Subject: Ready-built 2.5 inch racing quadcopter

We sell to racing clubs and hire craft out at their evenings. We need a 2.5 inch FPV racing quadcopter that arrives assembled; the pilot adds only a receiver and a battery. We expect to take 5,000 a year.

They get hard use. Pilots hit gates, land on damp grass and repair between heats, so propellers, canopy, frame and motors must be replaceable with hand tools and a soldering iron. We aim to pay 75 euros per craft, and 3 euros for a spare frame, as clubs will get through several.

It flies on our two-cell packs: 7.4 V, up to 28 g and 17 x 13 x 58 mm, with XT30 plugs. It may draw 180 W. Without the pack it should weigh no more than 50 g and fit a case pocket 160 mm square and 45 mm deep. With the heaviest pack, we want sustained thrust of at least four times its weight. The camera should look up by 15 to 20 degrees, with 5.8 GHz video that can be set to 25 mW.

Pilots swap parts, so please keep to the usual fittings: motors on four M2 screws on a 9 mm circle, circuit boards on M2 at 16 x 16 mm, push-on propellers for 1.5 mm shafts, and canopies on M2 at the corners of a 26 mm square that stands on one corner, with that corner dead ahead or astern. Settings are changed over micro-USB with the canopy on; allow for a plug body of 10.6 x 8.5 mm.

The maker is a small machining and moulding shop; bare circuit boards come from outside. It does not cut carbon or glass fibre, because of the dust. Its presses fill stiff-flowing plastics only down to 1 mm walls, and easy-flowing ones a little thinner.

**Design reasoning**

**What the air has to carry**

At the 50 g limit with a 28 g pack the craft weighs 0.77 N. My parts come to 44 g, so I work with 72 g, or 0.71 N. Four times that is 2.8 N, or 0.7 N from each rotor, sustained, and 0.77 N at the limit. For small fittings I assume a crash at 100 g: a 2.2 g camera then pulls with 2.2 N.

The propellers are 65 mm across. I set the motors on a 105 mm diagonal, 74.2 mm apart, which leaves 9 mm between tips and about 5 mm between tips and canopy. A 95 mm diagonal would bring the tips up to the canopy's cheeks. A longer one would still fit the case, but would lengthen the arms, which are already the weak point. Diagonal rotors turn the same way, so yaw can be steered apart from pitch and roll.

**A frame of bought fibre**

Carbon laminate is the obvious sheet, but this shop cannot cut it, nor glass. Of the sheets it can cut, aluminium weighs about 4.7 g more than carbon in this outline, most of my margin, and stays bent after a knock. Phenolic laminate routes quickly without tooling, which would suit a 3 euro spare. But when the craft lands on one motor, a phenolic arm breaks at about 100 MPa x 3.3 mm³ / 37 mm = 9 N, so even a short drop can do it. In carbon, at about 600 MPa along its fibres, the same arm bears some 53 N, and craft that get hard use need that strength. I take carbon, 3 mm thick, bought in ready cut and tapped, with its fibres along the arms. It conducts, so the speed controller's underside and its joints are lacquered.

Separate arms would save material in a repair, but need a second plate and more screws. One plate is lighter and cheaper. Plain 5 mm arms would weigh about as much as 2.2 mm arms with braces, and would stand a landing on one motor better. But sideways a bare 2.2 mm arm breaks at about 600 MPa x 2.42 mm³ / 37 mm = 39 N, and even a wide one lets its motor swing. With 1.3 mm braces from motor to motor the frame is triangulated, and a gate strike becomes mostly push and pull. I choose the braces, but the weaker arm in a hard landing stays open.

Upward thrust is no trouble: 0.9 N x 37 mm / 3.3 mm³ = 10 MPa at the arm's root, of some 600.

**Speed from two cells**

I plan for 42,000 rpm, where I estimate 0.9 N per rotor for 6.4 mN m. A winding of 10,000 rpm per volt needs 4.2 V of back-EMF there, which a pack sagging to 6 V can supply. At 6,500 rpm per volt it would need 6.5 V, more than that pack can give.

The winding gives 0.95 mN m per ampere: 5.7 mN m at a rated 6 A and 7.6 at an 8 A peak. Full speed takes 6.6 mN m with iron losses, so it is a burst, not a continuous state. At rated torque the lift is 0.9 x 5.5 / 6.4 = 0.77 N, or 3.1 N in all.

The motor is an outrunner with an 11 mm stator, 3 mm high, and direct drive. The maker turns small parts and 20,000 motors a year is a fair run, so I make base, cap, flux ring and shaft from bar, tube and wire, stamp the core, and buy magnets, bearings, washers and clips. Two 1.5 x 4 x 2 mm bearings sit with their centres 5.4 mm apart. In a 600 degrees per second roll the rotor's gyroscopic moment peaks near 20 mN m, and 20 / 5.4 = 3.7 N per bearing is modest beside a static rating of about 30 N. The outer rings are bonded and the shaft slides in the inner ones, so nothing pinches the balls. Thrust lifts the rotor against a washer and clip under the lower bearing, with 0.1 mm of end play; a 4 mm hole in the plate clears them.

**Blades the moulder can fill**

Nylon softens as it takes up water, so the blades are polycarbonate. It flows stiffly, and the blades are 1.05 mm thick from root to tip. Thinner ones would lift more; this is the price of the shop's presses. A 0.24 g blade centred at 17 mm pulls with 0.00024 x 0.017 x 4,398² = 79 N, about 17 MPa at its root, and bending adds roughly 10 MPa. The hub is pushed onto the shaft with 0.01 mm of interference and three crush ribs. That saves two screws a propeller.

**Three boards on soft rings**

Speed controller, flight controller and video board stack on four M2 x 20 screws. These are tightened into tapped holes in the plate, so the boards can float. Rigid spacers would pass the rotors' 700 Hz straight to the gyro. I use silicone O-rings of 1.5 mm cord squeezed to 1.25 mm, eight at each screw. The gaps between boards are 3.75 mm, enough for sockets up to 2.45 mm high. The speed controller is good for 12 A a channel.

The canopy stands on three 12 mm nylon posts. The front hole stays empty, because a post there would stand before the USB socket. The canopy is moulded in nylon, which is tough and flows well enough for a 0.8 mm wall. At 5,000 a year a mould is worth having: one shot gives lens seat, vents, antenna clip and camera bosses. The price aim settles this against a thermoformed shell with added brackets. The camera slides into a small nylon holder screwed under the roof and looks up by 17 degrees.

**Leads out of the blades' way**

Each motor's three leads leave between two lobes of its base and lie along the arm, in 13 mm of shrink sleeve and under one tie. The rear left tie also holds the battery leads, which pass under the rear brace to the XT30 plug. The capacitor lies in the rear lightening hatch, with a sleeve on each leg, as both pass close to the carbon's edge. In flight the motor leads flex only where they rise to the floating boards.

The pack hangs below on a strap through two slots, against two 3 mm rubber pads that keep it off the screw heads.

**Building and mending**

Motors are built first and screwed to the plate from below; then come pads, strap, capacitor and stack screws. The speed controller, lacquered below except on its pads, goes on. Its leads are soldered and tied and the joints lacquered from above and below, as they lie at the board's edges within reach of a brush. Then come the other boards, nuts and posts. The canopy arrives with its camera. The antenna follows, because it lies over the rear canopy screw, and must come out again before that screw. Propellers go on last, with each shaft supported from below.

All M2 screws take a 1.3 mm hex key. A canopy swap means five screws and two plugs. A motor swap means four screws, three solder joints to make and lacquer, and a new sleeve and cable tie. A frame swap means moving everything and gluing on new pads, with twelve motor joints to remake and lacquer if the speed controller is lifted off its leads.

**Check against the brief**

- Ready-built: met. The pilot only solders on a receiver and straps on a pack.
- Mass without pack, 50 g: not shown yet, 44 g with bare boards, which leaves 6 g for their chips and the receiver, still to be weighed.
- Case pocket, 160 x 160 x 45 mm: met. The swept square is 139 mm and the height 37 mm, to the hood over the lens.
- Sustained thrust of four times the weight: to be tested. I estimate 3.1 / 0.71 = 4.4, or 4.0 at the 50 g limit.
- 180 W at 7.4 V: to be tested. At 42,000 rpm the torque needs about 7 A a motor; I allow up to 8 A at 5.4 V, so 4 x 8 x 5.4 = 173 W, and up to 0.8 x 7.4 = 6 W for the boards. Bursts rely on the flight controller's speed and voltage limits to stay under the plug's 30 A peak.
- Pack size and plug: met. The strap's 68 mm loop takes 17 x 13 mm, and the plug is an XT30.
- Camera angle: met, 17 degrees of the 15 to 20 asked. Video: met, with a 25 to 50 mW module.
- Motor, board, propeller and canopy fittings: met, with M2 on a 9 mm circle and at 16 x 16 mm, 1.5 mm shafts, and M2 at three corners of the 26 mm square.
- USB with the canopy on: to be tested. Only about 0.2 mm is left over the plug body, and the board sits on soft rings. If it touches, the canopy's chin must be raised.
- Field repair: met for propellers and canopy. Motors also need lacquer, and the frame glue, which must be packed with the spares, and the frame is a long job.
- Damp grass: to be tested. The bearings have only shields, and the boards sit in the open and must be lacquered all over, sockets and receiver pads apart.
- 75 euros, and 3 for a frame: not costed. The one-piece canopy serves it; a bought carbon plate works against it. The whole craft must be costed before release.

The main weakness is the frame. The 53 N that an arm should bear in a landing on one motor is an estimate, so before release the plate must be tried in drops onto one motor and against a gate, and its arms widened if they break. Its price has to be checked against the 3 euros. The motors depend on propeller wash for cooling, so the winding's temperature at 6 A has to be measured. There is no fuse or switch: the pilot disarms by radio and pulls the plug. If the radio fails, that means reaching under a turning propeller, so the flight controller is set to stop all four motors when the signal is lost, until the pilot arms again. A craft in the air then drops, as is usual in racing, so I must ask the buyer whether clubs can keep people from under the course. Before release this setting must be tried, propellers off, with the transmitter switched off. Some receivers go on repeating the last command, so the instructions call for the same trial once the pilot's own is fitted.

design.py (build123d, millimetres) builds the pieces and their assembly, and ends with product, the parts list, where each made piece names the folder of its shop programs. Its other words: bodies: what moves as one, the first standing still; joins: how the copies of a body hold; joints: a tree, each at 0 in the pose drawn; flexible: thin and springy; cables: drawn only; order: each copy with the way it comes from, and how far; show: about six seconds of the product at work; in_place: wound, tied or threaded where it sits; yearly: how many are made in a year; spec: the ratings, loads, sizes and flows of such a product; drives: what moves each axis; tools: tool points with their payload; balances: it walks, flies, swims or balances; tolerances: datums, sizes and fits that matter, by piece. Part 1 of 2:

FILE: design.py
"""2.5 inch braced-frame FPV racing quadcopter for two lithium cells. X is forward, Y left, Z up."""

import functools
import math

from build123d import *


BELOW, ABOVE = (Align.CENTER, Align.CENTER, Align.MAX), (Align.CENTER, Align.CENTER, Align.MIN)
M2, M2_PITCH, M2_CLEAR = 2, 0.4, 2.2
HEAD_D, HEAD_H, SHORT_SCREW, POST_SCREW, STACK_SCREW = 3.5, 1.3, 5, 7, 20

# Plate. Heights elsewhere count from its top face.
WHEELBASE = 105
MOTOR_XY = WHEELBASE / 2 / math.sqrt(2)
PLATE_T = 3
PAD_T = 3  # the grip pads keep the battery off the screw heads and cable ties
DECK = PLATE_T + PAD_T  # the plate's top over the floor
ARM_W, BRACE_W, SPOKE_W, NECK_W = 2.2, 1.3, 1.2, 2
BRACE_MID, BRACE_END = 36.2, 38  # centre line of a brace at its spoke and at the motors
KNUCKLE_R, KNUCKLE_H = 3, 0.4  # the swelling where a spoke meets its brace
CENTRE_W, CENTRE_BLEND = 21.4, 2.5
PAD_W, PAD_BLEND, CLIP_RELIEF_D = 4.4, 1.5, 4
EYE_D, CORNER_R = 4.8, 0.9
MOTOR_PCD = 9  # 11xx motor standard: four M2 on a 9 mm circle
STACK_PITCH = 16  # 16 x 16 mm M2 stack standard
POST_R = 26 / math.sqrt(2)  # 26 mm whoop canopy standard, turned by 45 degrees
HATCH_X, HATCH_L, HATCH_W = 6.5, 4.4, 9  # two lightening hatches
STRAP_SLOT_Y, STRAP_SLOT_L, STRAP_SLOT_W = 6.2, 7, 1.8

# Motor 1103, 10000 KV
FOOT_T, LOBE_W, LOBE_BLEND = 2, 3.6, 2  # the motor screws end flush in the foot, with one diameter of thread
BOSS_D, TUBE_D, TUBE_BORE = 6.2, 5.2, 3.2
BEARING_D, BEARING_W, RACE_D, BEARING_BORE = 4, 2, 2.2, 1.5  # ball bearing 681X-ZZ
BALL_D, BALL_PITCH = 0.6, 2.55
STATOR_D, STATOR_Z, SHEET_T, SHEETS = 11, 4.2, 0.2, 15
NOTCH_W, NOTCH_R = 0.5, 2.9  # for the key of the mandrel on which the core is stacked, wound and set on its tube
COAT_T = 0.1  # green epoxy between core and wire
TEETH, TOOTH_W, YOKE_D, SHOE_T, SLOT_GAP = 9, 1, 6.4, 0.5, 0.8
COIL_T, COIL_FROM, COIL_TO, COIL_TURNS, SPLICE_R = 0.5, 3.4, 4.75, 3, 4.8
GLUE, STATOR_PLAY, LEAD_IN = 0.02, 0.08, 0.15  # play of a bonded seat, turned and stamped; chamfer where one piece enters another
STATOR_H = SHEETS * SHEET_T
TUBE_TOP = 7.4
BELL_D, RING_Z, RING_H, RING_WALL, RING_CHAMFER = 14.2, 3.8, 4.5, 0.5, 0.1
RING_BORE = BELL_D - 2 * RING_WALL
MAGNETS, MAGNET_H, MAGNET_W, AIR_GAP = 12, 3.5, 2.7, 0.2
SPACER_H, POCKET_W = 0.6, MAGNET_W + 0.04  # teeth under the cap's spigot keep the magnets apart
CAP_Z = RING_Z + RING_H  # the cap's heights count from the top of the flux ring
SPIGOT_H, RIM_H, RIM_BORE = 0.7, 0.5, 12
SPOKE_UNDER, SPOKE_TOP, SPOKE_BEVEL_D, CAP_SPOKE_W = 0.2, 1.7, 11.4, 1.4
SPOKE_END, HUB_D, BOSS_TOP_D, HUB_TOP, NOSE_D = 1, 2.8, 2.8, 2.4, 2.1
EAR_PITCH, EAR_D, CAP_WEB_D, WINDOW_R = 5, 3, 4.2, 0.6  # two M2 at 5 mm: the T-mount propeller standard
STEP_REACH = BELL_D / 2 + 1.5  # over the rim the windows run right out
SHAFT_D = BEARING_BORE - 0.005  # it slides through the inner rings; the outer rings are bonded, so that neither is pinched
CAP_BORE, CAP_LEAD_IN = 1.48, 0.1  # the shaft is pressed in from below, against a stop that gauges from the cap's nose to the groove
END_PLAY = 0.1  # the magnets draw the rotor down onto the upper bearing, and thrust lifts it against the washer
SHAFT_FOOT, SHAFT_TOP = -1.3, 15.6
WASHER_T, WASHER_D, CLIP_T, CLIP_D, GROOVE_D = 0.2, 2.4, 0.3, 3.2, 1.2  # E-clip DIN 6799 size 1.2
GROOVE_W = 0.4  # the standard's 0.34 is under the narrowest blade

# Propeller, 65 mm, push-on
PROP_D, PROP_Z, PROP_HUB_D, PROP_HUB_H = 65, 11.4, 4.3, 7.6
PROP_BORE, PROP_BORE_H = SHAFT_D - 0.01, SHAFT_TOP - PROP_Z  # the shaft's end stops on the floor of the bore
RIBS, RIB_D, RIB_PRESS = 3, 0.4, 0.1  # the bore is as tight as the hub bears; crush ribs grip where it comes out wider
BLADE_Z, BLADE_NOSE, BLADE_TAIL = 4.3, 0.5, 1.1  # the last two: lengths of the rounded edges
BLADE_T = 1.05  # blades of about 0.6 are under the shop's least wall in polycarbonate
BLADE = [  # radius, leading edge, trailing edge, rise, angle, camber
    (0.6, 1.8, -1.8, 0, 28, 0.1),
    (4, 2.4, -2.6, 0, 27, 0.2),
    (9, 3.1, -3.7, 0, 23, 0.3),
    (15, 3.4, -4.1, 0.05, 19, 0.35),
    (21, 3.2, -3.8, 0.15, 16, 0.3),
    (27, 2.6, -3, 0.35, 13, 0.2),
    (PROP_D / 2, 1.7, -2, 0.7, 11, 0.1),
]

# Stack
RING_CORD, RING_PITCH = 1.5, 1.25  # silicone O-rings, which the nuts squeeze by a sixth
BOARD_W, BOARD_R = 21, 2.5
ESC_T, FC_T, CARRIER_T = 1, 1, 0.8
ESC_Z = 2 * RING_PITCH
FC_Z = ESC_Z + ESC_T + 3 * RING_PITCH
CARRIER_Z = FC_Z + FC_T + 3 * RING_PITCH
NUT_Z = CARRIER_Z + CARRIER_T
ESC_WING_L, ESC_WING_Y, ESC_TAIL_W, ESC_TAIL_X = 14.8, 12.7, 9.6, -12.6
PHASE_PITCH, PHASE_Y, PHASE_HOLE = 2.4, 11.35, 1.1
SUPPLY_X, SUPPLY_Y, SUPPLY_HOLE = -10.7, 2.6, 2.1
WIRE_EDGE, WIRE_PITCH, WIRE_HOLE = 9.65, 1.5, 0.5  # plated holes for thin wires, along the boards' edges
USB_X, USB_Y = 10.9, -1.2  # middle of the socket's mouth
SUR_PITCH, SUR_L, SUR_H = 0.8, 3.1, 1.75  # JST SUR sockets, and the harness's Hirose DF52 sockets, which take the same room
HARNESS_WAYS, VIDEO_WAYS, CAMERA_WAYS = 6, 5, 3
ESC_SOCKET_X, FC_SOCKET_X = 9, -5.2  # the harness sockets' mouths, which both face forward
VIDEO_SOCKET_X, CAMERA_SOCKET_X, SOCKET_Y = -2.2, -2.9, 10.3  # these face out of the right and the left arch
VTX_X, VTX_L, VTX_W, VTX_H = -1, 13, 11, 2  # video transmitter module
COAX_AT = (-4, 3.6)  # its U.FL socket, from its middle

# Posts and canopy
POST_H, POST_AF = 12, 4
WALL, CANOPY_FOOT_D, CANOPY_FOOT_T, SCOOP_D = 0.8, 5.6, 1, 4.1
RIM = [(4, POST_H), (8, 13), (12.5, 13.9)]  # it climbs from the feet; the chin clears the 10.6 x 8.5 overmould of a micro-USB plug
CANOPY_FLOOR = 8
BACK_ROWS = [  # half sections from the spine outward, tail to seam: x, then y and z of each point
    (-20, (0, 10.6), (1, 10.5), (2, 10.3), (3, 10), (4, 9.6), (5, 9.1), (6, 8.6), (7, 8)),
    (-17, (0, 15.3), (1.5, 15.1), (3, 14.8), (4.5, 14.3), (6, 13.4), (7.5, 12), (9, 10.2), (10.5, 8)),
    (-13.7, (0, 20.2), (2.2, 19.9), (4.5, 19.5), (7, 18.7), (9, 17.2), (11, 14.6), (12.6, 11.5), (14, 8)),
    (-10.3, (0, 24.1), (2.8, 23.4), (5.6, 22.9), (8.2, 22.3), (10.6, 20.8), (12.8, 17.4), (14.9, 13), (17, 8)),
    (-7, (0, 26.7), (3, 25.7), (6, 25), (8.7, 24.4), (11, 23.2), (13.4, 19.4), (16.2, 14.2), (19.5, 8)),
    (-3.5, (0, 28.5), (3.2, 27.7), (6.2, 26.7), (8.8, 25.9), (11.2, 24.7), (13.6, 20.4), (17, 14.8), (21.5, 8)),
    (0, (0, 29.6), (3.3, 29.3), (6.4, 28.5), (8.8, 27.1), (11.2, 25.1), (13.5, 20.4), (17.2, 15), (23, 8)),
]
WING_ROWS = [  # these lean, so each point has its x; the last is the seam, where the mould's slides meet the cavity
    [(2.2, 0, 30), (2.2, 3.4, 29.9), (2.3, 6.6, 29.4), (2.6, 8.9, 27.6), (2.9, 11, 25), (3, 13.1, 20), (3, 16.4, 15), (3, 22, 8)],
    [(4.2, 0, 30), (4.2, 3.4, 30.1), (4.3, 6.7, 29.9), (4.8, 8.9, 27.9), (5.4, 10.3, 24.7), (5.7, 11.7, 19.8), (5.9, 14, 14.8), (6, 17.6, 8)],
    [(6.2, 0, 29.8), (6.2, 3.4, 30), (6.3, 6.7, 30.1), (6.9, 8.9, 28), (7.8, 9.7, 24.5), (8.4, 10.7, 19.6), (9.1, 11.9, 14.6), (9.5, 13.2, 8)],
]
FACE_ROWS = [  # seam to chin
    (10.4, (0, 29.6), (2.9, 29.3), (5.5, 28.4), (7.3, 26.4), (8.2, 23.2), (9.4, 19), (10.9, 14.3), (12.2, 8)),
    (12.2, (0, 28), (2.6, 27.7), (4.8, 26.7), (6.3, 24.8), (7.1, 21.8), (7.8, 18), (8.7, 13.8), (9.8, 8)),
    (14.2, (0, 24.2), (2, 24), (3.7, 23.1), (4.9, 21.5), (5.5, 19.2), (5.9, 16.4), (6.4, 13), (7.2, 8)),
    (16.4, (0, 19.2), (1.4, 19.1), (2.7, 18.5), (3.6, 17.4), (4.1, 15.9), (4.5, 14), (4.9, 11.6), (5.6, 8)),
    (18.6, (0, 15.5), (1, 15.4), (2, 15), (2.7, 14.3), (3.2, 13.2), (3.6, 11.9), (4, 10.2), (4.5, 8)),
    (21, (0, 11.9), (0.7, 11.8), (1.4, 11.6), (2, 11.2), (2.5, 10.6), (2.9, 9.9), (3.2, 9), (3.5, 8)),
]
ARCH_EDGE = [(-19, 1.6), (-16.2, 4.6), (-13.7, 6.9), (-10.3, 9.2), (-7, 10.5), (-3.5, 11.2), (0, 11.3), (2.2, 11.2)]  # in plan
WING_EDGE = [(3.2, 11.8), (3.8, 13.3), (3.6, 15.4), (2.5, 17.3), (1.4, 19.2), (0.6, 22)]
VENT_D, VENT_FIRST, VENT_STEP, CROWN_X = 1.9, (-0.9, 6.1), (-2.5, -1.05), 2.7
PORT = [(-8.1, 0), (-9.4, 1.8), (-11.4, 2.8), (-13.2, 2.1), (-14.2, 0)]  # half of the antenna's opening, in plan
JAW_X, JAW_L, JAW_W, JAW_GRIP, JAW_HOOK = (-7.4, -4.5), 0.8, 6.2, 0.15, 0.9  # two ribs close round the antenna, to so far under its axis
CREASE, CREASE_W, CREASE_H = [(7, 5), (9.2, 0)], 0.5, 0.15  # half of the V over the brow, in plan
FLUTE, FLUTE_R = [(-13, 20.8), (-17.4, 14.3)], 4  # floor of the hollow that runs down the tail from the port
CAMERA_TILT, LENS_X, LENS_Z = 17, 16.2, 24.6
GLASS_D, CAMERA_W = 5, 13
CAMERA_BODY, CAMERA_BOARD, CAMERA_BACK, CHIP_W = 8.2, 10.8, 11.8, 6  # from the front of the lens
LENS_D, LENS_PLAY, COLLAR_D, HOOD_BORE = 10.4, 0.2, 13, 11.4
COLLAR_BACK, HOOD_TIP = 7, 3.5
HOLDER_WALL, HOLDER_LIP, HOLDER_DEPTH, HOLDER_DRAFT, HOLDER_GRIP = 0.9, 1.5, 4, 0.6, 0.05  # the camera's holder, whose channels narrow toward its lugs
LIP_PRESS, HOLDER_LEAD_IN = 0.2, 0.2  # the front lips lean in, and spring the camera's board against the back of the channels
BOSS_AT, BOSS_Z, CANOPY_BOSS_D, GUSSET_TO = (2, 8.9), 22.6, 2.8, (6.5, 12.5)  # it is screwed up against two bosses
LUG_D, LUG_T, LUG_HOLE = 3.6, 1, 1.8
TAPPING_D, TAPPING_L, PILOT_D, PILOT_H = 1.4, 4, 1.1, 3.5
COLLAR_EDGE = [(-3, 1.2), (-2.7, -2), (-1.3, -7.5)]  # side view, along and up from the middle of the lens
WING_FOOT, ARCH_Z = (2.6, 16.9), 23
# The windows round the lens are drawn sideways, as the mould's slides leave square to each other
UPPER_WINDOW = [(-4.4, 1.2), (-5.7, 3), (-6.6, 5), (-6.9, 8)]  # rear edge in side view, along and up from the middle of the lens
LOWER_WINDOW = [(-4.4, -1.9), (-5.2, -2.9), (-6, -4.6), (-6.1, -5.6), (-5.6, -6.5), (-4.6, -6.8)]
BROW = [(2.9, -4.9), (4.2, -5.8), (6, -6.4), (11, -7.1)]  # top edge of the upper windows, across and along
CHIN_W, WINDOW_LAND = 5.6, 0.2
RELIEF_Z, RELIEF_AXES = 23.3, (5.36, 4.55)  # the lens seat's lower half is drawn level, for the front slide

# Leads, sleeves and ties; "out" is across an arm, toward the side of the craft
LEAD_D = 1.15
TIE_R, TIE_W, TIE_T, TIE_HEAD = 19.7, 2, 0.7, 3.6
TIE_HEAD_Z, TIE_HEAD_H, TIE_STUB = -5.3, 1.9, 0.4  # the cut end of the strap stands out of the head
SLEEVE_L, SLEEVE_D, SLEEVE_T = 13, 3.1, 0.25
BUNDLE = [(1.7, -0.6), (1.7, 0.6), (0.5, 0.6)]  # out and up of the three leads under a tie
SLEEVE_FROM, SLEEVE_TO = (5.6, 1, 1.85), (3.1, 0.75)  # from the motor's axis, out, up; out and up at the other end
WIRE_D, THIN_WIRE_D, SUPPLY_D, COAX_D = 0.7, 0.55, 1.8, 1.1
HARNESS_BOW = 3.3  # the harness turns back over its socket
SUPPLY_ARM, SUPPLY_BUNDLE = 2, [(-2.05, -0.6), (-2.05, -2.4)]  # the rear left tie holds the battery leads too: out and up
XT30_AT, XT30_TURN = (-46, 28), -50  # their free end passes under the rear brace
XT30_W, XT30_H, XT30_PITCH, CUP_D, CUP_L, CUP_SLEEVE_L = 10.2, 5.2, 5, 2.6, 2.5, 6
MENU_PLUG_AT = (-13, -6.2, 11.3)
GRIP_PAD, PAD_X, PAD_R = (7.5, 11.5), 6.75, 1.5  # one ahead of the strap and one behind it
STRAP_W, STRAP_T, STRAP_FOLD, STRAP_LAP = 5, 0.6, 16, 20  # its loop of 68 takes a pack of 17 x 13; empty, it lies folded flat
CAPACITOR_D, CAPACITOR_L = 4, 7
ANTENNA_X, ANTENNA_Z, ANTENNA_D, ANTENNA_TILT, ANTENNA_DROOP = -11.6, 22.6, 4.6, 12, 18

# Diagonal rotors turn the same way, so that yaw is steered apart from pitch and roll.
ROTORS = [  # name, corner, hand seen from above (1 anticlockwise), angle of the blades and of the bell
    ("rear right", -1, -1, 1, -26, 24),
    ("front right", 1, -1, -1, -29, -34),
    ("rear left", -1, 1, -1, 24, -10),
    ("front left", 1, 1, 1, 57, -32),
]
LENS_PLANE = Plane((LENS_X, 0, LENS_Z), x_dir=(0, 1, 0), z_dir=(math.cos(math.radians(CAMERA_TILT)), 0, math.sin(math.radians(CAMERA_TILT))))

LENS_SIDE = Plane(LENS_PLANE.origin, x_dir=LENS_PLANE.z_dir, z_dir=(0, -1, 0))
LENS_PLAN = Plane(LENS_PLANE.origin, x_dir=(0, 1, 0), z_dir=-LENS_PLANE.y_dir)
ANTENNA_PLACE = Pos(ANTENNA_X, 0, ANTENNA_Z) * Rot(0, ANTENNA_TILT - 90, 0)
BOSS_PLACES = [(BOSS_AT[0], side * BOSS_AT[1], BOSS_Z) for side in (-1, 1)]


def profile(*points):
    """The half outline of a turned piece, as (radius, height), ready to revolve about Z."""
    with BuildSketch(Plane.XZ) as outline:
        Polygon(*points, align=None)
    return outline.sketch


def corners(sketch):
    """The vertices at which an outline really turns."""
    edges = sketch.edges()
    ways = lambda v: [e.tangent_at(t) for e in edges for t in (0, 1) if (e.position_at(t) - Vector(v)).length < 1e-4]
    return [v for v in sketch.vertices() if len(w := ways(v)) == 2 and w[0].cross(w[1]).length > 0.01]


# ---------------------------------------------------------------- plate

def plate_outline():
    edge = BRACE_W / 2
    with BuildSketch() as outline:
        side = [(BRACE_END + edge, -MOTOR_XY), (BRACE_MID + edge, 0), (BRACE_END + edge, MOTOR_XY)]
        Polygon(*[Vector(p).rotate(Axis.Z, turn) for turn in (0, 90, 180, 270) for p in side], align=None)
        with GridLocations(2 * MOTOR_XY, 2 * MOTOR_XY, 2, 2):
            SlotCenterToCenter(MOTOR_PCD, PAD_W)
            SlotCenterToCenter(MOTOR_PCD, PAD_W, rotation=90)
        with PolarLocations(BRACE_MID + edge + KNUCKLE_H - KNUCKLE_R, 4):
            Circle(KNUCKLE_R)
        fillet(corners(outline), PAD_BLEND)
    return outline.sketch


def plate_window():
    """One of the eight bays between an arm, a spoke and a brace."""
    inner, arm, lobe = BRACE_W / 2, ARM_W / math.sqrt(2), MOTOR_XY - MOTOR_PCD / 2
    brace_at_lobe = BRACE_MID + (BRACE_END - BRACE_MID) * lobe / MOTOR_XY - inner
    arm_at_lobe = (MOTOR_XY + lobe) / 2
    with BuildSketch() as bay:
        Polygon((CENTRE_W / 2, NECK_W / 2), (POST_R, NECK_W / 2), (POST_R, SPOKE_W / 2), (BRACE_MID - inner, SPOKE_W / 2), (brace_at_lobe, lobe),
                (arm_at_lobe + arm / 2, arm_at_lobe - arm / 2), (CENTRE_W / 2, CENTRE_W / 2 - arm), align=None)
        with Locations((POST_R, 0)):
            Circle(EYE_D / 2, mode=Mode.SUBTRACT)
        with Locations((MOTOR_XY, lobe)):
            Circle(PAD_W / 2, mode=Mode.SUBTRACT)
        fillet([v for v in corners(bay) if v.X < CENTRE_W / 2 + 0.1], CENTRE_BLEND)
        fillet([v for v in corners(bay) if v.Y < EYE_D], PAD_BLEND)
        fillet(corners(bay), CORNER_R)
    return bay.sketch


POST_PLACES = [(0, -POST_R), (0, POST_R), (-POST_R, 0)]
STACK_PLACES = [(x * STACK_PITCH / 2, y * STACK_PITCH / 2) for x in (-1, 1) for y in (-1, 1)]
MOTOR_PLACES = [(x * MOTOR_XY, y * MOTOR_XY) for _, x, y, *_ in ROTORS]
LOBE_PLACES = [(MOTOR_PCD / 2, 0), (0, MOTOR_PCD / 2), (-MOTOR_PCD / 2, 0), (0, -MOTOR_PCD / 2)]
MOTOR_SCREW_PLACES = [(x + u, y + v) for x, y in MOTOR_PLACES for u, v in LOBE_PLACES]
PLATE_HOLES = [*MOTOR_SCREW_PLACES, *POST_PLACES, (POST_R, 0)]


def make_plate():
    outline, bay = plate_outline(), plate_window()
    with BuildPart() as plate:
        with BuildSketch():
            add(outline)
            with PolarLocations(0, 4):
                add([bay, bay.mirror(Plane.XZ)], mode=Mode.SUBTRACT)
            with GridLocations(2 * HATCH_X, 0, 2, 1):
                RectangleRounded(HATCH_L, HATCH_W, CORNER_R, mode=Mode.SUBTRACT)
            with GridLocations(0, 2 * STRAP_SLOT_Y, 1, 2):
                SlotOverall(STRAP_SLOT_L, STRAP_SLOT_W, mode=Mode.SUBTRACT)
        extrude(amount=-PLATE_T)
        with Locations(*PLATE_HOLES):
            Hole(M2_CLEAR / 2)
        with Locations(*MOTOR_PLACES):
            Hole(CLIP_RELIEF_D / 2)
        with Locations(*STACK_PLACES):  # tapped, so that the stack screws are drawn tight against the plate
            Hole(M2 / 2)
    return plate.part


# ---------------------------------------------------------------- canopy

def even(rows, count):
    """Rows at even steps, on smooth curves through the given ones: a loft through uneven sections bulges."""
    steps = [sum((q - p).length for p, q in zip(a, b)) for a, b in zip(rows, rows[1:])]
    rates = [[(q - p) / h for p, q in zip(a, b)] for a, b, h in zip(rows, rows[1:], steps)]
    slopes = [rates[0], *([(p + q) / 2 for p, q in zip(a, b)] for a, b in zip(rates, rates[1:])), rates[-1]]
    out = []
    for i in range(count + 1):
        s, k = i * sum(steps) / count, 0
        while k < len(steps) - 1 and s > steps[k]:
            s, k = s - steps[k], k + 1
        t, h = s / steps[k], steps[k]
        out.append([a * ((1 + 2 * t) * (1 - t) ** 2) + p * (t * (1 - t) ** 2 * h) + b * (t * t * (3 - 2 * t)) + q * (t * t * (t - 1) * h)
                    for a, b, p, q in zip(rows[k], rows[k + 1], slopes[k], slopes[k + 1])])
    return out


def canopy_rows():
    """Half sections as points, from the tail to the seam and from the seam to the chin."""
    spread = lambda rows: [[Vector(x, y, z) for y, z in points] for x, *points in rows]
    wing = [[Vector(p) for p in row] for row in WING_ROWS]
    return even([*spread(BACK_ROWS), *wing], 16), even([wing[-1], *spread(FACE_ROWS)], 10)


def half_surface(rows):
    """Lofted through splines from the spine to the floor; the back has a ridge along its spine, the crown and face have none."""
    sections = []
    for row in rows:
        first = row[1] - row[0]
        ridge = min(max(-row[0].X / 5, 0), 1)
        start = first * ridge + Vector(0, first.length, 0) * (1 - ridge)
        sections.append(Wire([Edge.make_spline(row, [start, row[-1] - row[-2]], parameters=list(range(len(row))), scale=False)]))
    return Shell.make_loft(sections).faces()[0]


def dome(back, face):
    """The solid under both surfaces, which meet in a crease at the seam."""
    left = [half_surface(back), half_surface(face)]
    tops = [*left, *(f.mirror(Plane.XZ) for f in left)]
    edges = [e for f in tops for e in f.edges()]
    ends = [[e for e in edges if abs(e.position_at(0.5).X - row[0].X) < 0.01] for row in (back[0], face[-1])]
    lines = [Edge.make_line(row[-1], Vector(row[-1].X, -row[-1].Y, row[-1].Z)) for row in (back[0], face[-1])]
    floor = [e for e in edges if abs(e.position_at(0.5).Z - back[0][-1].Z) < 0.01]
    caps = [Face(Wire([*end, line])) for end, line in zip(ends, lines)]
    return Solid(Shell([*tops, *caps, Face(Wire([*floor, *lines]))])).fix()


@functools.cache
def canopy_outside():
    return dome(*canopy_rows())


@functools.cache
def canopy_inside():
    """The same dome, one wall further in."""
    points, normals = [], []
    for rows, count in zip(canopy_rows(), (12, 8)):
        surface = half_surface(rows)
        grid = [[(u / 12, v / count) for u in range(13)] for v in range(count + 1)]
        up = math.copysign(1, surface.normal_at(0.1, 0.5).Z)
        points.append([[surface.position_at(*uv) for uv in row] for row in grid])
        normals.append([[surface.normal_at(*uv) * up for uv in row] for row in grid])
    normals[0][-1] = normals[1][0] = [(a + b) / (1 + a.dot(b)) for a, b in zip(normals[0][-1], normals[1][0])]
    back, face = ([[p - n * WALL for p, n in zip(*row)] for row in zip(*patch)] for patch in zip(points, normals))
    for row in back + face:
        row[0].Y, row[-1].Z = 0, CANOPY_FLOOR - 1
    for row in (back[0], face[-1]):
        for p in row[1:]:
            p.X = row[0].X
    return dome(back, face)


def canopy_feet(height, diameter=CANOPY_FOOT_D):
    """Three feet over the posts; the side ones run forward into the wings."""
    with BuildPart() as feet:
        with BuildSketch(Plane.XY.offset(POST_H)):
            with Locations(*POST_PLACES):
                Circle(diameter / 2)
            for side in (-1, 1):
                with Locations((WING_FOOT[0], side * WING_FOOT[1])):
                    Circle(diameter / 2 - 1.2)
        extrude(amount=height)
    return feet.part


def canopy_arch():
    """What the left arch takes away; it leans outward on its way down, for draft."""
    with BuildSketch(Plane.XY.offset(ARCH_Z)) as plan:
        with BuildLine():
            Spline(*ARCH_EDGE)
            Spline(ARCH_EDGE[-1], *WING_EDGE)
            Polyline(WING_EDGE[-1], (WING_EDGE[-1][0], 30), (-30, 30), (-30, ARCH_EDGE[0][1]), ARCH_EDGE[0])
        make_face()
    lean = Vector(-0.02, 0.02, -1)
    return Solid.extrude(plan.sketch.faces()[0].moved(Pos(lean * -10)), lean * 30)


def under_rim():
    with BuildPart() as under:
        with BuildSketch(Plane.XZ):
            Polygon((-40, 0), (40, 0), (40, RIM[-1][1]), *RIM[::-1], (-40, POST_H), align=None)
        extrude(amount=40, both=True)
    return under.part


def lens_collar():
    """The collar round the lens, and the hood over it."""
    reach = COLLAR_D
    with BuildPart() as collar:
        with BuildSketch(LENS_PLANE.offset(-COLLAR_BACK)):
            Circle(COLLAR_D / 2)
            Circle(HOOD_BORE / 2, mode=Mode.SUBTRACT)
        extrude(amount=COLLAR_BACK)
        with BuildSketch(LENS_SIDE):
            Polygon((1, -reach / 2 - 1), (1, HOOD_TIP + 1), (0, HOOD_TIP), *COLLAR_EDGE, align=None)
        extrude(amount=reach, both=True, mode=Mode.SUBTRACT)
    return collar.part


def open_to_front(plane, edge, closing):
    with BuildSketch(plane) as outline:
        with BuildLine():
            Spline(*edge)
            Polyline(edge[-1], *closing, edge[0])
        make_face()
    return outline.sketch


def face_openings():
    """Lens seat and the four windows round it."""
    upper, lower = (open_to_front(LENS_SIDE.offset(-CHIN_W / 2), edge, [(0, edge[-1][1]), (0, edge[0][1])]) for edge in (UPPER_WINDOW, LOWER_WINDOW))
    brow = open_to_front(LENS_PLAN, BROW, [(BROW[-1][0], 1), (BROW[0][0], 1)])
    with BuildPart() as openings:
        extrude(upper, amount=7.5, dir=(0, 1, 0))
        extrude(brow, amount=COLLAR_D, both=True, mode=Mode.INTERSECT)
        extrude(lower, amount=7.5, dir=(0, 1, 0))
        mirror(about=Plane.XZ)
        with BuildSketch(LENS_PLANE):
            Circle(COLLAR_D / 2 + WINDOW_LAND)
        extrude(amount=-COLLAR_D, mode=Mode.SUBTRACT)
        with BuildSketch(LENS_PLANE):
            Circle((LENS_D + LENS_PLAY) / 2)
        extrude(amount=-COLLAR_BACK)
        with BuildSketch(Plane.YZ.offset(LENS_X - 4.5)):
            with Locations((0, RELIEF_Z)):
                Ellipse(*RELIEF_AXES)
        extrude(amount=COLLAR_BACK)
    return openings.part


def back_openings():
    """Vents, crown hole, antenna port and screw holes, all drawn upward."""
    with BuildPart() as openings:
        with BuildSketch(Plane.XY.offset(POST_H - 1)):
            with Locations(*[(VENT_FIRST[0] + k * VENT_STEP[0], side * (VENT_FIRST[1] + k * VENT_STEP[1])) for k in range(3) for side in (-1, 1)], (CROWN_X, 0)):
                Circle(VENT_D / 2)
            with Locations(*POST_PLACES):
                Circle(M2_CLEAR / 2)
            with BuildLine():
                Spline(*PORT, tangents=[(-0.5, 1), (0, -1)])
                mirror(about=Plane.XZ)
            make_face()
        extrude(amount=25)
    return openings.part


def brow_crease():
    (x0, y), (x1, _) = CREASE
    with BuildPart() as crease:
        with BuildSketch(Plane.XY.offset(LENS_Z + 4)):
            Polygon((x0, -y), (x1, 0), (x0, y), (x0 - CREASE_W, y), (x1 - CREASE_W, 0), (x0 - CREASE_W, -y), align=None)
        extrude(amount=4)
        add(canopy_outside().moved(Pos(0, 0, CREASE_H)), mode=Mode.INTERSECT)
        add(canopy_outside().moved(Pos(0, 0, -WALL / 2)), mode=Mode.SUBTRACT)
    return crease.part


def tail_flute():
    start, end = (Vector(x, 0, z) for x, z in FLUTE)
    way = (end - start).normalized()
    return Solid.make_cylinder(FLUTE_R, (end - start).length, Plane(start + way.cross(Vector(0, -FLUTE_R, 0)), z_dir=way))


@functools.cache
def canopy_skin():
    """All that lies under the canopy's outer face."""
    arch, collar, feet, crease, flute = canopy_arch(), lens_collar(), canopy_feet(CANOPY_FOOT_T), brow_crease(), tail_flute()
    with BuildPart() as skin:
        add(canopy_outside())
        add([arch, arch.mirror(Plane.XZ), flute], mode=Mode.SUBTRACT)
        add([collar, feet, crease])
        with Locations(*[(x, y, POST_H + CANOPY_FOOT_T) for x, y in POST_PLACES]):
            Cone(SCOOP_D / 2, SCOOP_D / 2 + 0.3, 10, align=ABOVE, mode=Mode.SUBTRACT)
    return skin.part


def antenna_jaws():
    """Two ribs under the roof, each with a round seat that is open below."""
    with BuildPart() as jaws:
        for x in JAW_X:
            axis_z = ANTENNA_Z - (x - ANTENNA_X) * math.tan(math.radians(ANTENNA_TILT))
            with BuildSketch(Plane.XY.offset(axis_z - JAW_HOOK)):
                with Locations((x, 0)):
                    RectangleRounded(JAW_L, JAW_W, 0.25)
            extrude(amount=9, taper=-0.6)
        with Locations(ANTENNA_PLACE):
            Cylinder(ANTENNA_D / 2 - JAW_GRIP, 20, mode=Mode.SUBTRACT)
    return jaws.part


def camera_bosses():
    """Each is tied to the side wall by a gusset."""
    with BuildPart() as bosses:
        with BuildSketch(Plane.XY.offset(BOSS_Z)):
            with Locations(BOSS_AT):
                Circle(CANOPY_BOSS_D / 2)
            SlotCenterPoint((Vector(BOSS_AT) + Vector(GUSSET_TO)) / 2, GUSSET_TO, WALL)
        extrude(amount=7, taper=-0.6)
        with Locations(BOSS_PLACES[1]):
            Cylinder(PILOT_D / 2, PILOT_H, align=ABOVE, mode=Mode.SUBTRACT)
        mirror(about=Plane.XZ)
    return bosses.part


@functools.cache
def canopy_room():
    """The hollow under the canopy; the feet are filled up to the wall."""
    standing = [canopy_feet(8, CANOPY_FOOT_D - 0.2), antenna_jaws(), camera_bosses()]
    with BuildPart() as room:
        add(canopy_inside())
        for feature in standing:
            add(feature, mode=Mode.SUBTRACT)
    return room.part


def make_canopy():
    skin, cuts = canopy_skin(), [canopy_room(), under_rim(), back_openings(), face_openings()]
    with BuildPart() as canopy:
        add(skin)
        for cut in cuts:
            add(cut, mode=Mode.SUBTRACT)
    return canopy.part


LUG_PLANE = Plane(LENS_PLAN.location.inverse() * Pos(0, 0, BOSS_Z))
LUG_PLACES = [LENS_PLAN.to_local_coords(Vector(x, y, z - LUG_T / 2)) for x, y, z in BOSS_PLACES]


def holder_lug(place):
    """It reaches back from behind a channel to its screw."""
    near, far = CHIP_W / 2 + HOLDER_WALL, CAMERA_W / 2 + HOLDER_WALL - 0.2
    with BuildSketch() as lug:
        with Locations((place.X, place.Y)):
            Circle(LUG_D / 2)
        with Locations((math.copysign((near + far) / 2, place.X), -CAMERA_BOARD - HOLDER_WALL / 2)):
            Rectangle(far - near, HOLDER_WALL / 4)
        make_hull()
        with Locations((place.X, place.Y)):
            Circle(LUG_HOLE / 2, mode=Mode.SUBTRACT)
    return lug.sketch


def make_camera_holder():
    """Two channels take the edges of the camera's board, and a bridge joins them behind it. x is across, y the line of sight, z down from it."""
    side, front, back, bridge, w = CAMERA_W / 2 - HOLDER_GRIP, -CAMERA_BODY - HOLDER_GRIP, HOLDER_GRIP - CAMERA_BOARD, -CAMERA_BACK - 0.1, HOLDER_WALL
    lip, chip, outlines = side - HOLDER_LIP, CHIP_W / 2 + 0.3, [holder_lug(place) for place in LUG_PLACES]
    half = [(chip + w, bridge - w), (chip + w, back - w), (side + w, back - w), (side + w, front + w), (lip, front + w), (lip, front - LIP_PRESS), (side, front), (side, back), (chip, back), (chip, bridge)]
    with BuildPart() as lugs:
        with BuildSketch(Plane.XY.offset(-HOLDER_DEPTH)):
            add(outlines)
        extrude(amount=2 * HOLDER_DEPTH)
        split(bisect_by=LUG_PLANE.offset(-LUG_T))
    with BuildPart() as holder:
        with BuildSketch(Plane.XY.offset(-HOLDER_DEPTH)):
            Polygon(*half, *[(-x, y) for x, y in half[::-1]], align=None)
        extrude(amount=2 * HOLDER_DEPTH, taper=HOLDER_DRAFT)
        mouth = holder.edges().group_by(Axis.Z)[-1]
        chamfer(mouth.filter_by_position(Axis.Y, front - LIP_PRESS, front + HOLDER_GRIP), HOLDER_LEAD_IN)
        add(lugs.part)
        split(bisect_by=LUG_PLANE, keep=Keep.BOTTOM)
    return holder.part


# ---------------------------------------------------------------- motor

def motor_foot_outline():
    with BuildSketch() as outline:
        SlotCenterToCenter(MOTOR_PCD, LOBE_W)
        SlotCenterToCenter(MOTOR_PCD, LOBE_W, rotation=90)
        fillet(corners(outline), LOBE_BLEND)
    return outline.sketch


def make_motor_base():
    foot, tube, seat = motor_foot_outline(), (TUBE_D - STATOR_PLAY) / 2, (BEARING_D + GLUE) / 2
    post = profile((0, 0), (BOSS_D / 2, 0), (BOSS_D / 2, STATOR_Z), (tube, STATOR_Z), (tube, TUBE_TOP - LEAD_IN), (tube - LEAD_IN, TUBE_TOP), (0, TUBE_TOP))
    bore = profile((0, 0), (seat + LEAD_IN, 0), (seat, LEAD_IN), (seat, BEARING_W), (TUBE_BORE / 2, BEARING_W), (TUBE_BORE / 2, TUBE_TOP - BEARING_W),
                   (seat, TUBE_TOP - BEARING_W), (seat, TUBE_TOP - LEAD_IN), (seat + LEAD_IN, TUBE_TOP), (0, TUBE_TOP))
    with BuildPart() as base:
        extrude(foot, amount=FOOT_T)
        revolve(post)
        revolve(bore, mode=Mode.SUBTRACT)
        with Locations(*LOBE_PLACES):
            Hole(M2 / 2)
    return base.part


def stator_slot(coat=0):
    """The winding slot between two teeth, about the x axis, or what a coat leaves of it."""
    with BuildSketch() as slot:
        Circle(STATOR_D / 2 - SHOE_T - coat)
        Circle(YOKE_D / 2 + coat, mode=Mode.SUBTRACT)
        half = math.radians(180 / TEETH)
        apex = (TOOTH_W / 2 + coat) / math.sin(half)
        Polygon((apex, 0), (apex + 6, -6 * math.tan(half)), (apex + 6, 6 * math.tan(half)), align=None, mode=Mode.INTERSECT)
        fillet(slot.vertices(), 0.2 - coat)
        with Locations((STATOR_D / 2, 0)):
            Rectangle(4 * SHOE_T, SLOT_GAP - 2 * coat)
    return slot.sketch


def stator_outline(radius, bore, coat=0):
    slot = stator_slot(coat)
    with BuildSketch() as outline:
        Circle(radius)
        Circle(bore / 2, mode=Mode.SUBTRACT)
        with PolarLocations(0, TEETH):
            add(slot, mode=Mode.SUBTRACT)
    return outline.sketch


def make_lamination():
    outline = stator_outline(STATOR_D / 2, TUBE_D)
    with BuildPart() as sheet:
        with BuildSketch():
            add(outline)
            with Locations((-NOTCH_R, 0)):
                SlotOverall(NOTCH_R, NOTCH_W, align=(Align.MIN, Align.CENTER), mode=Mode.SUBTRACT)
        extrude(amount=SHEET_T)
    return sheet.part


def make_core_coat():
    """It lines the slots and covers both ends of the bonded core; the pole faces, the bore and its seat are masked."""
    coated, core = stator_outline(STATOR_D / 2 - COAT_T, BOSS_D + 0.05, COAT_T), stator_outline(STATOR_D / 2, TUBE_D)
    with BuildPart() as coat:
        with BuildSketch(Plane.XY.offset(-COAT_T)):
            add(coated)
        extrude(amount=STATOR_H + 2 * COAT_T)
        extrude(core, amount=STATOR_H, dir=(0, 0, 1), mode=Mode.SUBTRACT)
    return coat.part


def make_winding():
    """Nine coils, each phase on every third tooth, with their cross wires and the splice to the leads."""
    pitch, build = (COIL_TO - COIL_FROM) / COIL_TURNS, COAT_T + COIL_T
    with BuildPart() as turn:
        with BuildSketch(Plane.YZ.offset(COIL_FROM)):
            with Locations((0, STATOR_H / 2)):
                RectangleRounded(TOOTH_W + 2 * build, STATOR_H + 2 * build, build)
        extrude(amount=pitch)
        chamfer(turn.faces().filter_by(Axis.X).edges(), 0.12)
    with BuildPart() as coil:
        with Locations(*[(k * pitch, 0) for k in range(COIL_TURNS)]):
            add(turn.part)
        with Locations((COIL_FROM, 0, STATOR_H / 2)):
            Box(6, TOOTH_W + 2 * COAT_T + GLUE, STATOR_H + 2 * COAT_T + GLUE, mode=Mode.SUBTRACT)
    with BuildPart() as winding:
        with PolarLocations(0, TEETH, 180 / TEETH):
            add(coil.part)
        with BuildSketch(Plane.XY.offset(-build - 0.2)):
            Circle(COIL_FROM + 0.6)
            Circle(COIL_FROM + 0.15, mode=Mode.SUBTRACT)
        extrude(amount=0.4)
        with Locations((SPLICE_R, 0, -build - 0.1)):
            Box(0.9, 2.5, 2.1, align=(Align.MAX, Align.CENTER, Align.MAX))
    return winding.part


def make_flux_ring():
    with BuildPart() as ring:
        Cylinder(BELL_D / 2, RING_H, align=ABOVE)
        Hole(RING_BORE / 2)
        chamfer(ring.edges().filter_by(GeomType.CIRCLE).group_by(SortBy.RADIUS)[-1], RING_CHAMFER)
    return ring.part


def make_magnet():
    with BuildPart() as magnet:
        with BuildSketch():
            Circle(RING_BORE / 2 - GLUE)
            Circle(STATOR_D / 2 + AIR_GAP, mode=Mode.SUBTRACT)
            Rectangle(BELL_D, MAGNET_W, align=(Align.MIN, Align.CENTER), mode=Mode.INTERSECT)
        extrude(amount=MAGNET_H)
    return magnet.part


def cap_window(radius):
    """One of the four openings between the spokes, out to that radius."""
    with BuildSketch() as window:
        Circle(radius)
        with Locations((CAP_SPOKE_W / 2, CAP_SPOKE_W / 2)):
            Rectangle(BELL_D, BELL_D, align=(Align.MIN, Align.MIN), mode=Mode.INTERSECT)
        Circle(CAP_WEB_D / 2, mode=Mode.SUBTRACT)
        with Locations((EAR_PITCH / 2, 0)):
            Circle(EAR_D / 2, mode=Mode.SUBTRACT)
        fillet(corners(window), WINDOW_R)
    return window.sketch


SPIGOT_D, SKIRT_H, NOSE_H = RING_BORE - GLUE, SPIGOT_H + SPACER_H, CAP_Z - TUBE_TOP
CAP_PROFILE = [(0, -NOSE_H), (NOSE_D / 2, -NOSE_H), (HUB_D / 2, (HUB_D - NOSE_D) / 2 - NOSE_H), (HUB_D / 2, SPOKE_UNDER), (RIM_BORE / 2, SPOKE_UNDER),
               (RIM_BORE / 2, -SKIRT_H), (SPIGOT_D / 2 - LEAD_IN, -SKIRT_H), (SPIGOT_D / 2, LEAD_IN - SKIRT_H), (SPIGOT_D / 2, 0), (BELL_D / 2, 0),
               (BELL_D / 2, SPOKE_END), (SPOKE_BEVEL_D / 2, SPOKE_TOP), (BOSS_TOP_D / 2, SPOKE_TOP), (BOSS_TOP_D / 2, HUB_TOP), (0, HUB_TOP)]
EAR_PLACES = [(-EAR_PITCH / 2, 0), (EAR_PITCH / 2, 0)]


def make_bell_cap():
    section, through, step = profile(*CAP_PROFILE), cap_window(RIM_BORE / 2), cap_window(STEP_REACH)
    with BuildPart() as cap:
        revolve(section)
        for opening, floor in ((through, -2), (step, RIM_H)):
            with BuildSketch(Plane.XY.offset(floor)):
                with PolarLocations(0, 2):
                    add([opening, opening.mirror(Plane.XZ)])
            extrude(amount=5, mode=Mode.SUBTRACT)
        with BuildSketch(Plane.XY.offset(-SPIGOT_H)):
            with PolarLocations(RIM_BORE / 2, MAGNETS):
                Rectangle(2, POCKET_W)
        extrude(amount=-SPACER_H, mode=Mode.SUBTRACT)
        Hole(CAP_BORE / 2)
        with Locations((0, 0, -NOSE_H)):
            Cone(CAP_BORE / 2 + CAP_LEAD_IN, CAP_BORE / 2, CAP_LEAD_IN, align=ABOVE, mode=Mode.SUBTRACT)
        with Locations(*EAR_PLACES):
            Hole(M2 / 2)
    return cap.part


GROOVE_TOP = -END_PLAY - WASHER_T
SHAFT_PROFILE = [(0, SHAFT_FOOT), (SHAFT_D / 2 - LEAD_IN, SHAFT_FOOT), (SHAFT_D / 2, SHAFT_FOOT + LEAD_IN), (SHAFT_D / 2, GROOVE_TOP - CLIP_T),
                 (GROOVE_D / 2, GROOVE_TOP - CLIP_T), (GROOVE_D / 2, GROOVE_TOP - CLIP_T + GROOVE_W), (SHAFT_D / 2, GROOVE_TOP - CLIP_T + GROOVE_W),
                 (SHAFT_D / 2, SHAFT_TOP - LEAD_IN), (SHAFT_D / 2 - LEAD_IN, SHAFT_TOP), (0, SHAFT_TOP)]


def make_shaft():
    section = profile(*SHAFT_PROFILE)
    with BuildPart() as shaft:
        revolve(section)
    return shaft.part


def plain_ring(outside, bore, height):
    with BuildPart() as ring:
        Cylinder(outside / 2, height, align=ABOVE)
        Hole(bore / 2)
    return ring.part


def make_bearing_outer():
    """With its balls and shields, which stand back from the faces."""
    with BuildPart() as outer:
        add(plain_ring(BEARING_D, RACE_D + 0.1, BEARING_W))
        with Locations((0, 0, 0), (0, 0, BEARING_W)):
            Cylinder(TUBE_BORE / 2, 0.3, mode=Mode.SUBTRACT)
        with Locations((0, 0, BEARING_W / 2)):
            Torus(BALL_PITCH / 2, BALL_D / 2)
    return outer.part


def make_bearing_inner():
    """The balls run in its groove, and keep it in the outer ring."""
    with BuildPart() as inner:
        add(plain_ring(RACE_D, BEARING_BORE, BEARING_W))
        with Locations((0, 0, BEARING_W / 2)):
            Torus(BALL_PITCH / 2, BALL_D / 2 + 0.02, mode=Mode.SUBTRACT)
    return inner.part


def make_thrust_washer():
    return plain_ring(WASHER_D, BEARING_BORE + 0.05, WASHER_T)


def make_clip():
    with BuildPart() as clip:
        with BuildSketch():
            Circle(CLIP_D / 2)
            Circle(GROOVE_D / 2, mode=Mode.SUBTRACT)
            Polygon((0, -0.5), (0.5, -0.5), (CLIP_D / 2, -0.9), (CLIP_D / 2, 0.9), (0.5, 0.5), (0, 0.5), align=None, mode=Mode.SUBTRACT)
        extrude(amount=CLIP_T)
    return clip.part


# ---------------------------------------------------------------- propellers

def camber_line(row, y):
    """The point of the blade's middle surface at one radius, y ahead of its axis."""
    x, lead, trail, rise, angle, camber = row
    from_middle = (2 * y - lead - trail) / (lead - trail)
    return Vector(x, y, BLADE_Z + rise + y * math.tan(math.radians(angle)) + camber * (0.5 - from_middle ** 2))


def blade_section(row):
    _, lead, trail, _, angle, _ = row
    half = Vector(0, 0, BLADE_T / 2 / math.cos(math.radians(angle)))
    front, back = lead - BLADE_NOSE, trail + BLADE_TAIL
    line = [camber_line(row, y) for y in (front, (front + back) / 2, back)]
    nose, tail = camber_line(row, lead + BLADE_NOSE / 3), camber_line(row, trail - BLADE_TAIL / 3)
    return Wire([Edge.make_spline([p + half for p in line], parameters=[0, 1, 2]), Edge.make_bezier(line[2] + half, tail + half * 0.6, tail - half * 0.6, line[2] - half),
                 Edge.make_spline([p - half for p in line[::-1]], parameters=[0, 1, 2]), Edge.make_bezier(line[0] - half, nose - half, nose + half, line[0] + half)])


def propeller_hub():
    r, band = PROP_HUB_D / 2, 1.4
    section = profile((0, 0), (r - 0.06, 0), (r, BLADE_Z - band), (r, BLADE_Z + band), (r - 0.05, PROP_HUB_H), (0, PROP_HUB_H))
    with BuildPart() as hub:
        revolve(section)
        fillet(hub.edges().group_by(Axis.Z)[-1], 0.5)
    return hub.part


def propeller_bore():
    mouth = profile((0, -1), (PROP_BORE / 2 + 0.25, -1), (PROP_BORE / 2 + 0.25, 0), (SHAFT_D / 2 - RIB_PRESS, 0.5), (0, 0.5))
    with BuildPart() as bore:
        with BuildSketch():
            Circle(PROP_BORE / 2)
            with PolarLocations((SHAFT_D - RIB_PRESS + RIB_D) / 2, RIBS):
                Circle(RIB_D / 2, mode=Mode.SUBTRACT)
        extrude(amount=PROP_BORE_H)
        revolve(mouth)
    return bore.part


@functools.cache
def propeller_body():
    blade, hub = Solid.make_loft([blade_section(row) for row in BLADE]), propeller_hub()
    with BuildPart() as body:
        add(hub)
        with PolarLocations(0, 2):
            add(blade)
    return body.part

def make_propeller_ccw():
    body, bore = propeller_body(), propeller_bore()
    with BuildPart() as propeller:
        add(body)
        add(bore, mode=Mode.SUBTRACT)
    return propeller.part


def make_propeller_cw():
    other = make_propeller_ccw()
    with BuildPart() as propeller:
        add(other)
        mirror(about=Plane.XZ, mode=Mode.REPLACE)
    return propeller.part


# ---------------------------------------------------------------- boards

PHASE_PLACES = [[(x * (k + 0.5) * PHASE_PITCH, y * PHASE_Y) for k in range(3)] for _, x, y, *_ in ROTORS]
SUPPLY_PLACES = [(SUPPLY_X, SUPPLY_Y), (SUPPLY_X, -SUPPLY_Y)]  # plus, minus
FC_RECEIVER_PLACES = [(-WIRE_EDGE, -4.5 + k * WIRE_PITCH) for k in range(7)]
FC_SPARE_PLACES = [(-4.5 + k * WIRE_PITCH, WIRE_EDGE) for k in range(4)]
CARRIER_PLACES = [((k - 1) * WIRE_PITCH, -WIRE_EDGE) for k in range(VIDEO_WAYS)]  # video out, control, camera's video, ground, battery


def board_outline(wings=False):
    with BuildSketch() as outline:
        RectangleRounded(BOARD_W, BOARD_W, BOARD_R)
        if wings:
            Rectangle(ESC_WING_L, 2 * ESC_WING_Y)
            Rectangle(-ESC_TAIL_X, ESC_TAIL_W, align=(Align.MAX, Align.CENTER))
            fillet(corners(outline), 0.55)
    return outline.sketch


def bare_board(thickness, holes, wings=False):
    outline = board_outline(wings)
    with BuildPart() as board:
        extrude(outline, amount=thickness)
        for diameter, places in ((M2_CLEAR, STACK_PLACES), *holes):
            with Locations(*places):
                Hole(diameter / 2)
    return board.part


def make_speed_controller():
    return bare_board(ESC_T, [(PHASE_HOLE, sum(PHASE_PLACES, [])), (SUPPLY_HOLE, SUPPLY_PLACES)], wings=True)


def make_flight_controller():
    return bare_board(FC_T, [(WIRE_HOLE, FC_RECEIVER_PLACES + FC_SPARE_PLACES)])


def make_video_board():
    return bare_board(CARRIER_T, [(WIRE_HOLE, CARRIER_PLACES)])


def solder_bead(radius, hole, board):
    with BuildPart() as bead:
        with Locations((0, 0, 0.45 * radius)):
            Sphere(radius)
        split(bisect_by=Plane.XY)
        Cylinder(hole / 2 - 0.02, board, align=BELOW)
    return bead.part


def make_solder_joint():
    return solder_bead(0.9, PHASE_HOLE, ESC_T)


def make_wire_joint():
    return solder_bead(0.6, WIRE_HOLE, CARRIER_T)


def make_usb_socket():
    """Micro-USB B, with the standard's 6.9 x 1.85 mouth at x = 0."""
    shell = lambda w, low, high: [(-w, high), (-w, low + 0.9), (0.8 - w, low), (w - 0.8, low), (w, low + 0.9), (w, high)]
    with BuildPart() as socket:
        with BuildSketch(Plane.YZ) as outside:
            Polygon(*shell(3.75, 0, 2.45), align=None)
            fillet(outside.vertices(), 0.5)
        extrude(amount=-5)
        with BuildSketch(Plane.YZ) as mouth:
            Polygon(*shell(3.45, 0.3, 2.15), align=None)
            fillet(mouth.vertices(), 0.3)
            with Locations((0, 1.55)):
                Rectangle(5, 0.6, mode=Mode.SUBTRACT)
        extrude(amount=-3.6, mode=Mode.SUBTRACT)
    return socket.part


def sur_nose(ways, press=0):
    """The part of a JST SUR or Hirose DF52 plug that enters its socket; two ribs along its top edges key it."""
    with BuildPart() as nose:
        with BuildSketch(Plane.YZ):
            with Locations((0, 0.25)):
                Rectangle(ways * SUR_PITCH + press, 1.25, align=(Align.CENTER, Align.MIN))
            with Locations((0, 1)):
                Rectangle((ways + 1) * SUR_PITCH + press, 0.5, align=(Align.CENTER, Align.MIN))
        extrude(amount=2)
    return nose.part


def sur_socket(ways):
    """Its mouth is at x = 0 and faces -x."""
    mouth = sur_nose(ways)
    with BuildPart() as socket:
        Box(SUR_L, (ways - 1) * SUR_PITCH + 3, SUR_H, align=(Align.MIN, Align.CENTER, Align.MIN))
        add(mouth, mode=Mode.SUBTRACT)
    return socket.part


def sur_plug(ways):
    nose = sur_nose(ways, 0.04)
    with BuildPart() as plug:
        add(nose)
        with Locations((0, 0, 0.25)):
            Box(1, (ways + 2) * SUR_PITCH, 1.4, align=(Align.MAX, Align.CENTER, Align.MIN))
    return plug.part


def make_harness_socket():
    return sur_socket(HARNESS_WAYS)


def make_harness_plug():
    return sur_plug(HARNESS_WAYS)


def make_video_socket():
    return sur_socket(VIDEO_WAYS)


def make_video_plug():
    return sur_plug(VIDEO_WAYS)


def make_camera_socket():
    return sur_socket(CAMERA_WAYS)


def make_camera_plug():
    return sur_plug(CAMERA_WAYS)


def make_video_transmitter():
    with BuildPart() as module:
        Box(VTX_L, VTX_W, 0.8, align=ABOVE)
        with Locations((1.8, 0, 0.8)):
            Box(VTX_L - 5.4, VTX_W - 1.6, VTX_H - 0.8, align=ABOVE)
        chamfer(module.edges().group_by(Axis.Z)[-1], 0.3)
        with Locations((*COAX_AT, 0.8)):
            Cylinder(1, 1.2, align=ABOVE)
    return module.part


def make_coax_plug():
    """U.FL; its cable leaves along y."""
    with BuildPart() as plug:
        Cylinder(1.35, 1.5, align=ABOVE)
        with Locations((0, 0, 0.8)):
            Box(1.4, 2.6, 1.3, align=(Align.CENTER, Align.MIN, Align.CENTER))
        Cylinder(1, 1, align=ABOVE, mode=Mode.SUBTRACT)
    return plug.part


# ---------------------------------------------------------------- camera, antenna and fittings

def make_camera():
    """Board camera with an M8 lens; z is the line of sight, 0 at the front of the lens."""
    r = LENS_D / 2
    barrel = profile((0, -0.9), (GLASS_D / 2, -0.9), (GLASS_D / 2, -0.6), (r - 1.9, -0.6), (r - 0.8, -0.3), (r - 0.7, 0), (r - 0.2, 0), (r, -0.25), (r, -5), (4, -5.4), (4, -6.4),
                     (4.7, -6.4), (4.7, -CAMERA_BODY), (0, -CAMERA_BODY))
    with BuildPart() as camera:
        revolve(barrel)
        with BuildSketch(Plane.XY.offset(-CAMERA_BODY)):
            RectangleRounded(CAMERA_W, CAMERA_W, 2)
        extrude(amount=CAMERA_BODY - CAMERA_BOARD)
        with Locations((0, 1.5, -CAMERA_BOARD)):
            Box(CHIP_W, CHIP_W, CAMERA_BACK - CAMERA_BOARD, align=BELOW)
    return camera.part


def make_lens_glass():
    with BuildPart() as glass:
        with BuildSketch(Plane.XZ):
            with BuildLine():
                Polyline((0, -0.1), (0, -0.9), (GLASS_D / 2, -0.9), (GLASS_D / 2, -0.65))
                TangentArc((0, -0.1), (GLASS_D / 2, -0.65), tangent=(1, 0))
            make_face()
        revolve()
    return glass.part


def make_antenna():
    """Sleeve dipole in shrink tube; z runs outward from where it passes the canopy."""
    with BuildPart() as antenna:
        with BuildSketch(Plane.XZ) as section:
            Polygon((0, -10), (1, -10), (ANTENNA_D / 2, -8), (ANTENNA_D / 2, 1.2), (1.35, 2.9), (1.35, 8.1), (0.95, 8.1), (0.95, 7), (0, 7), align=None)
            fillet([v for v in section.vertices() if v.X > 1.2 and v.Y < 4], 1.4)
        revolve()
    return antenna.part


def make_menu_plug():
    """JST 1.25, three ways; the wires enter at y = 0."""
    with BuildPart() as plug:
        Box(1.9, 3.6, 4.2, align=(Align.CENTER, Align.MAX, Align.CENTER))
        Box(2.3, 0.8, 5, align=(Align.CENTER, Align.MAX, Align.CENTER))
        with Locations(*[(0, -3.6, k * 1.25) for k in (-1, 0, 1)]):
            Box(0.8, 3, 0.6, mode=Mode.SUBTRACT)
    return plug.part


def make_battery_plug():
    """XT30 with two 2 mm pins 5 apart; its solder cups point along x."""
    with BuildPart() as plug:
        with BuildSketch(Plane.YZ) as section:
            Rectangle(XT30_W, XT30_H)
            fillet(section.vertices().group_by(Axis.X)[0], 2.2)
        extrude(amount=-12.5)
        with BuildSketch(Plane.YZ.offset(-12.5)):
            offset(section.sketch_local, -0.6)
            with GridLocations(XT30_PITCH, 0, 2, 1):
                Circle(1, mode=Mode.SUBTRACT)
        extrude(amount=6, mode=Mode.SUBTRACT)
        with BuildSketch(Plane.YZ):
            with GridLocations(XT30_PITCH, 0, 2, 1):
                Circle(CUP_D / 2)
        extrude(amount=CUP_L)
    return plug.part


def make_cup_sleeve():
    """Shrunk over a solder cup and the end of its lead."""
    cup, lead = CUP_D / 2 - 0.02, SUPPLY_D / 2
    inside = [(cup, 0), (cup, CUP_L + 0.3), (lead, CUP_L + 1.5), (lead, CUP_SLEEVE_L)]
    section = profile(*inside, *[(r + SLEEVE_T, z) for r, z in inside[::-1]])
    with BuildPart() as sleeve:
        revolve(section)
    return sleeve.part


def make_capacitor():
    with BuildPart() as can:
        Cylinder(CAPACITOR_D / 2, CAPACITOR_L, align=BELOW)
        fillet(can.edges().filter_by(GeomType.CIRCLE), 0.4)
    return can.part


def make_grip_pad():
    with BuildPart() as pad:
        with BuildSketch():
            RectangleRounded(*GRIP_PAD, PAD_R)
        extrude(amount=PAD_T)
    return pad.part


def make_battery_strap():
    """Over the plate, down through both slots and round the battery, where its ends overlap."""
    t, slot, gap = STRAP_T, STRAP_SLOT_Y - STRAP_SLOT_W / 2, 1
    middle = -PLATE_T - t - gap / 2
    with BuildSketch() as inside:
        Rectangle(2 * slot, -middle, align=(Align.CENTER, Align.MAX))
        with Locations((0, middle)):
            SlotOverall(2 * (STRAP_FOLD - t), gap)
    with BuildPart() as strap:
        with BuildSketch(Plane.YZ):
            offset(inside.sketch, t)
            add(inside.sketch, mode=Mode.SUBTRACT)
            with Locations((0, middle - gap / 2 - t)):
                Rectangle(STRAP_LAP, t, align=(Align.CENTER, Align.MAX))
        extrude(amount=STRAP_W / 2, both=True)
    return strap.part


def cable_tie(leads):
    """Drawn tight round an arm and its leads; x is out, y runs along the arm."""
    with BuildSketch() as held:
        Rectangle(ARM_W, PLATE_T, align=(Align.CENTER, Align.MAX))
        for diameter, places in leads:
            with Locations(*places):
                Circle(diameter / 2 + 0.05)
        make_hull()
    with BuildPart() as tie:
        with BuildSketch(Plane.XZ):
            offset(held.sketch, TIE_T)
        extrude(amount=TIE_W / 2, both=True)
        with Locations((0.3, 0, TIE_HEAD_Z)):
            Box(TIE_HEAD, TIE_HEAD - 0.3, TIE_HEAD_H, align=ABOVE)
        chamfer(tie.edges().group_by(Axis.Z)[0], 0.35)
        with Locations((0.8, 0, TIE_HEAD_Z)):
            Box(TIE_T, TIE_W, TIE_STUB, align=BELOW)
        with BuildSketch(Plane.XZ):
            add(held.sketch)
        extrude(amount=TIE_HEAD, both=True, mode=Mode.SUBTRACT)
    return tie.part


def make_cable_tie():
    return cable_tie([(LEAD_D, BUNDLE)])


def make_supply_tie():
    return cable_tie([(LEAD_D, BUNDLE), (SUPPLY_D, SUPPLY_BUNDLE)])


def make_sleeve():
    return plain_ring(SLEEVE_D, SLEEVE_D - 2 * SLEEVE_T, SLEEVE_L)


def make_damper():
    with BuildPart() as ring:
        Torus((M2 + RING_CORD) / 2, RING_CORD / 2)
    return ring.part


def socket_screw(length, button=False):
    """M2 with a low cylindrical head or a button head."""
    with BuildPart() as screw:
        with BuildSketch(Plane.XZ):
            with BuildLine():
                shank = Polyline((0, HEAD_H), (0, -length), (0.8, -length), (M2 / 2, 0.2 - length), (M2 / 2, 0), (HEAD_D / 2, 0), (HEAD_D / 2, 0.3 if button else HEAD_H - 0.25))
                crown = RadiusArc(shank @ 1, (1, HEAD_H), -1.5) if button else Line(shank @ 1, (HEAD_D / 2 - 0.25, HEAD_H))
                Line(crown @ 1, shank @ 0)
            make_face()
        revolve()
        with BuildSketch(Plane.XY.offset(HEAD_H)):
            RegularPolygon(0.65, 6, major_radius=False)
        extrude(amount=-0.9, mode=Mode.SUBTRACT)
    return screw.part
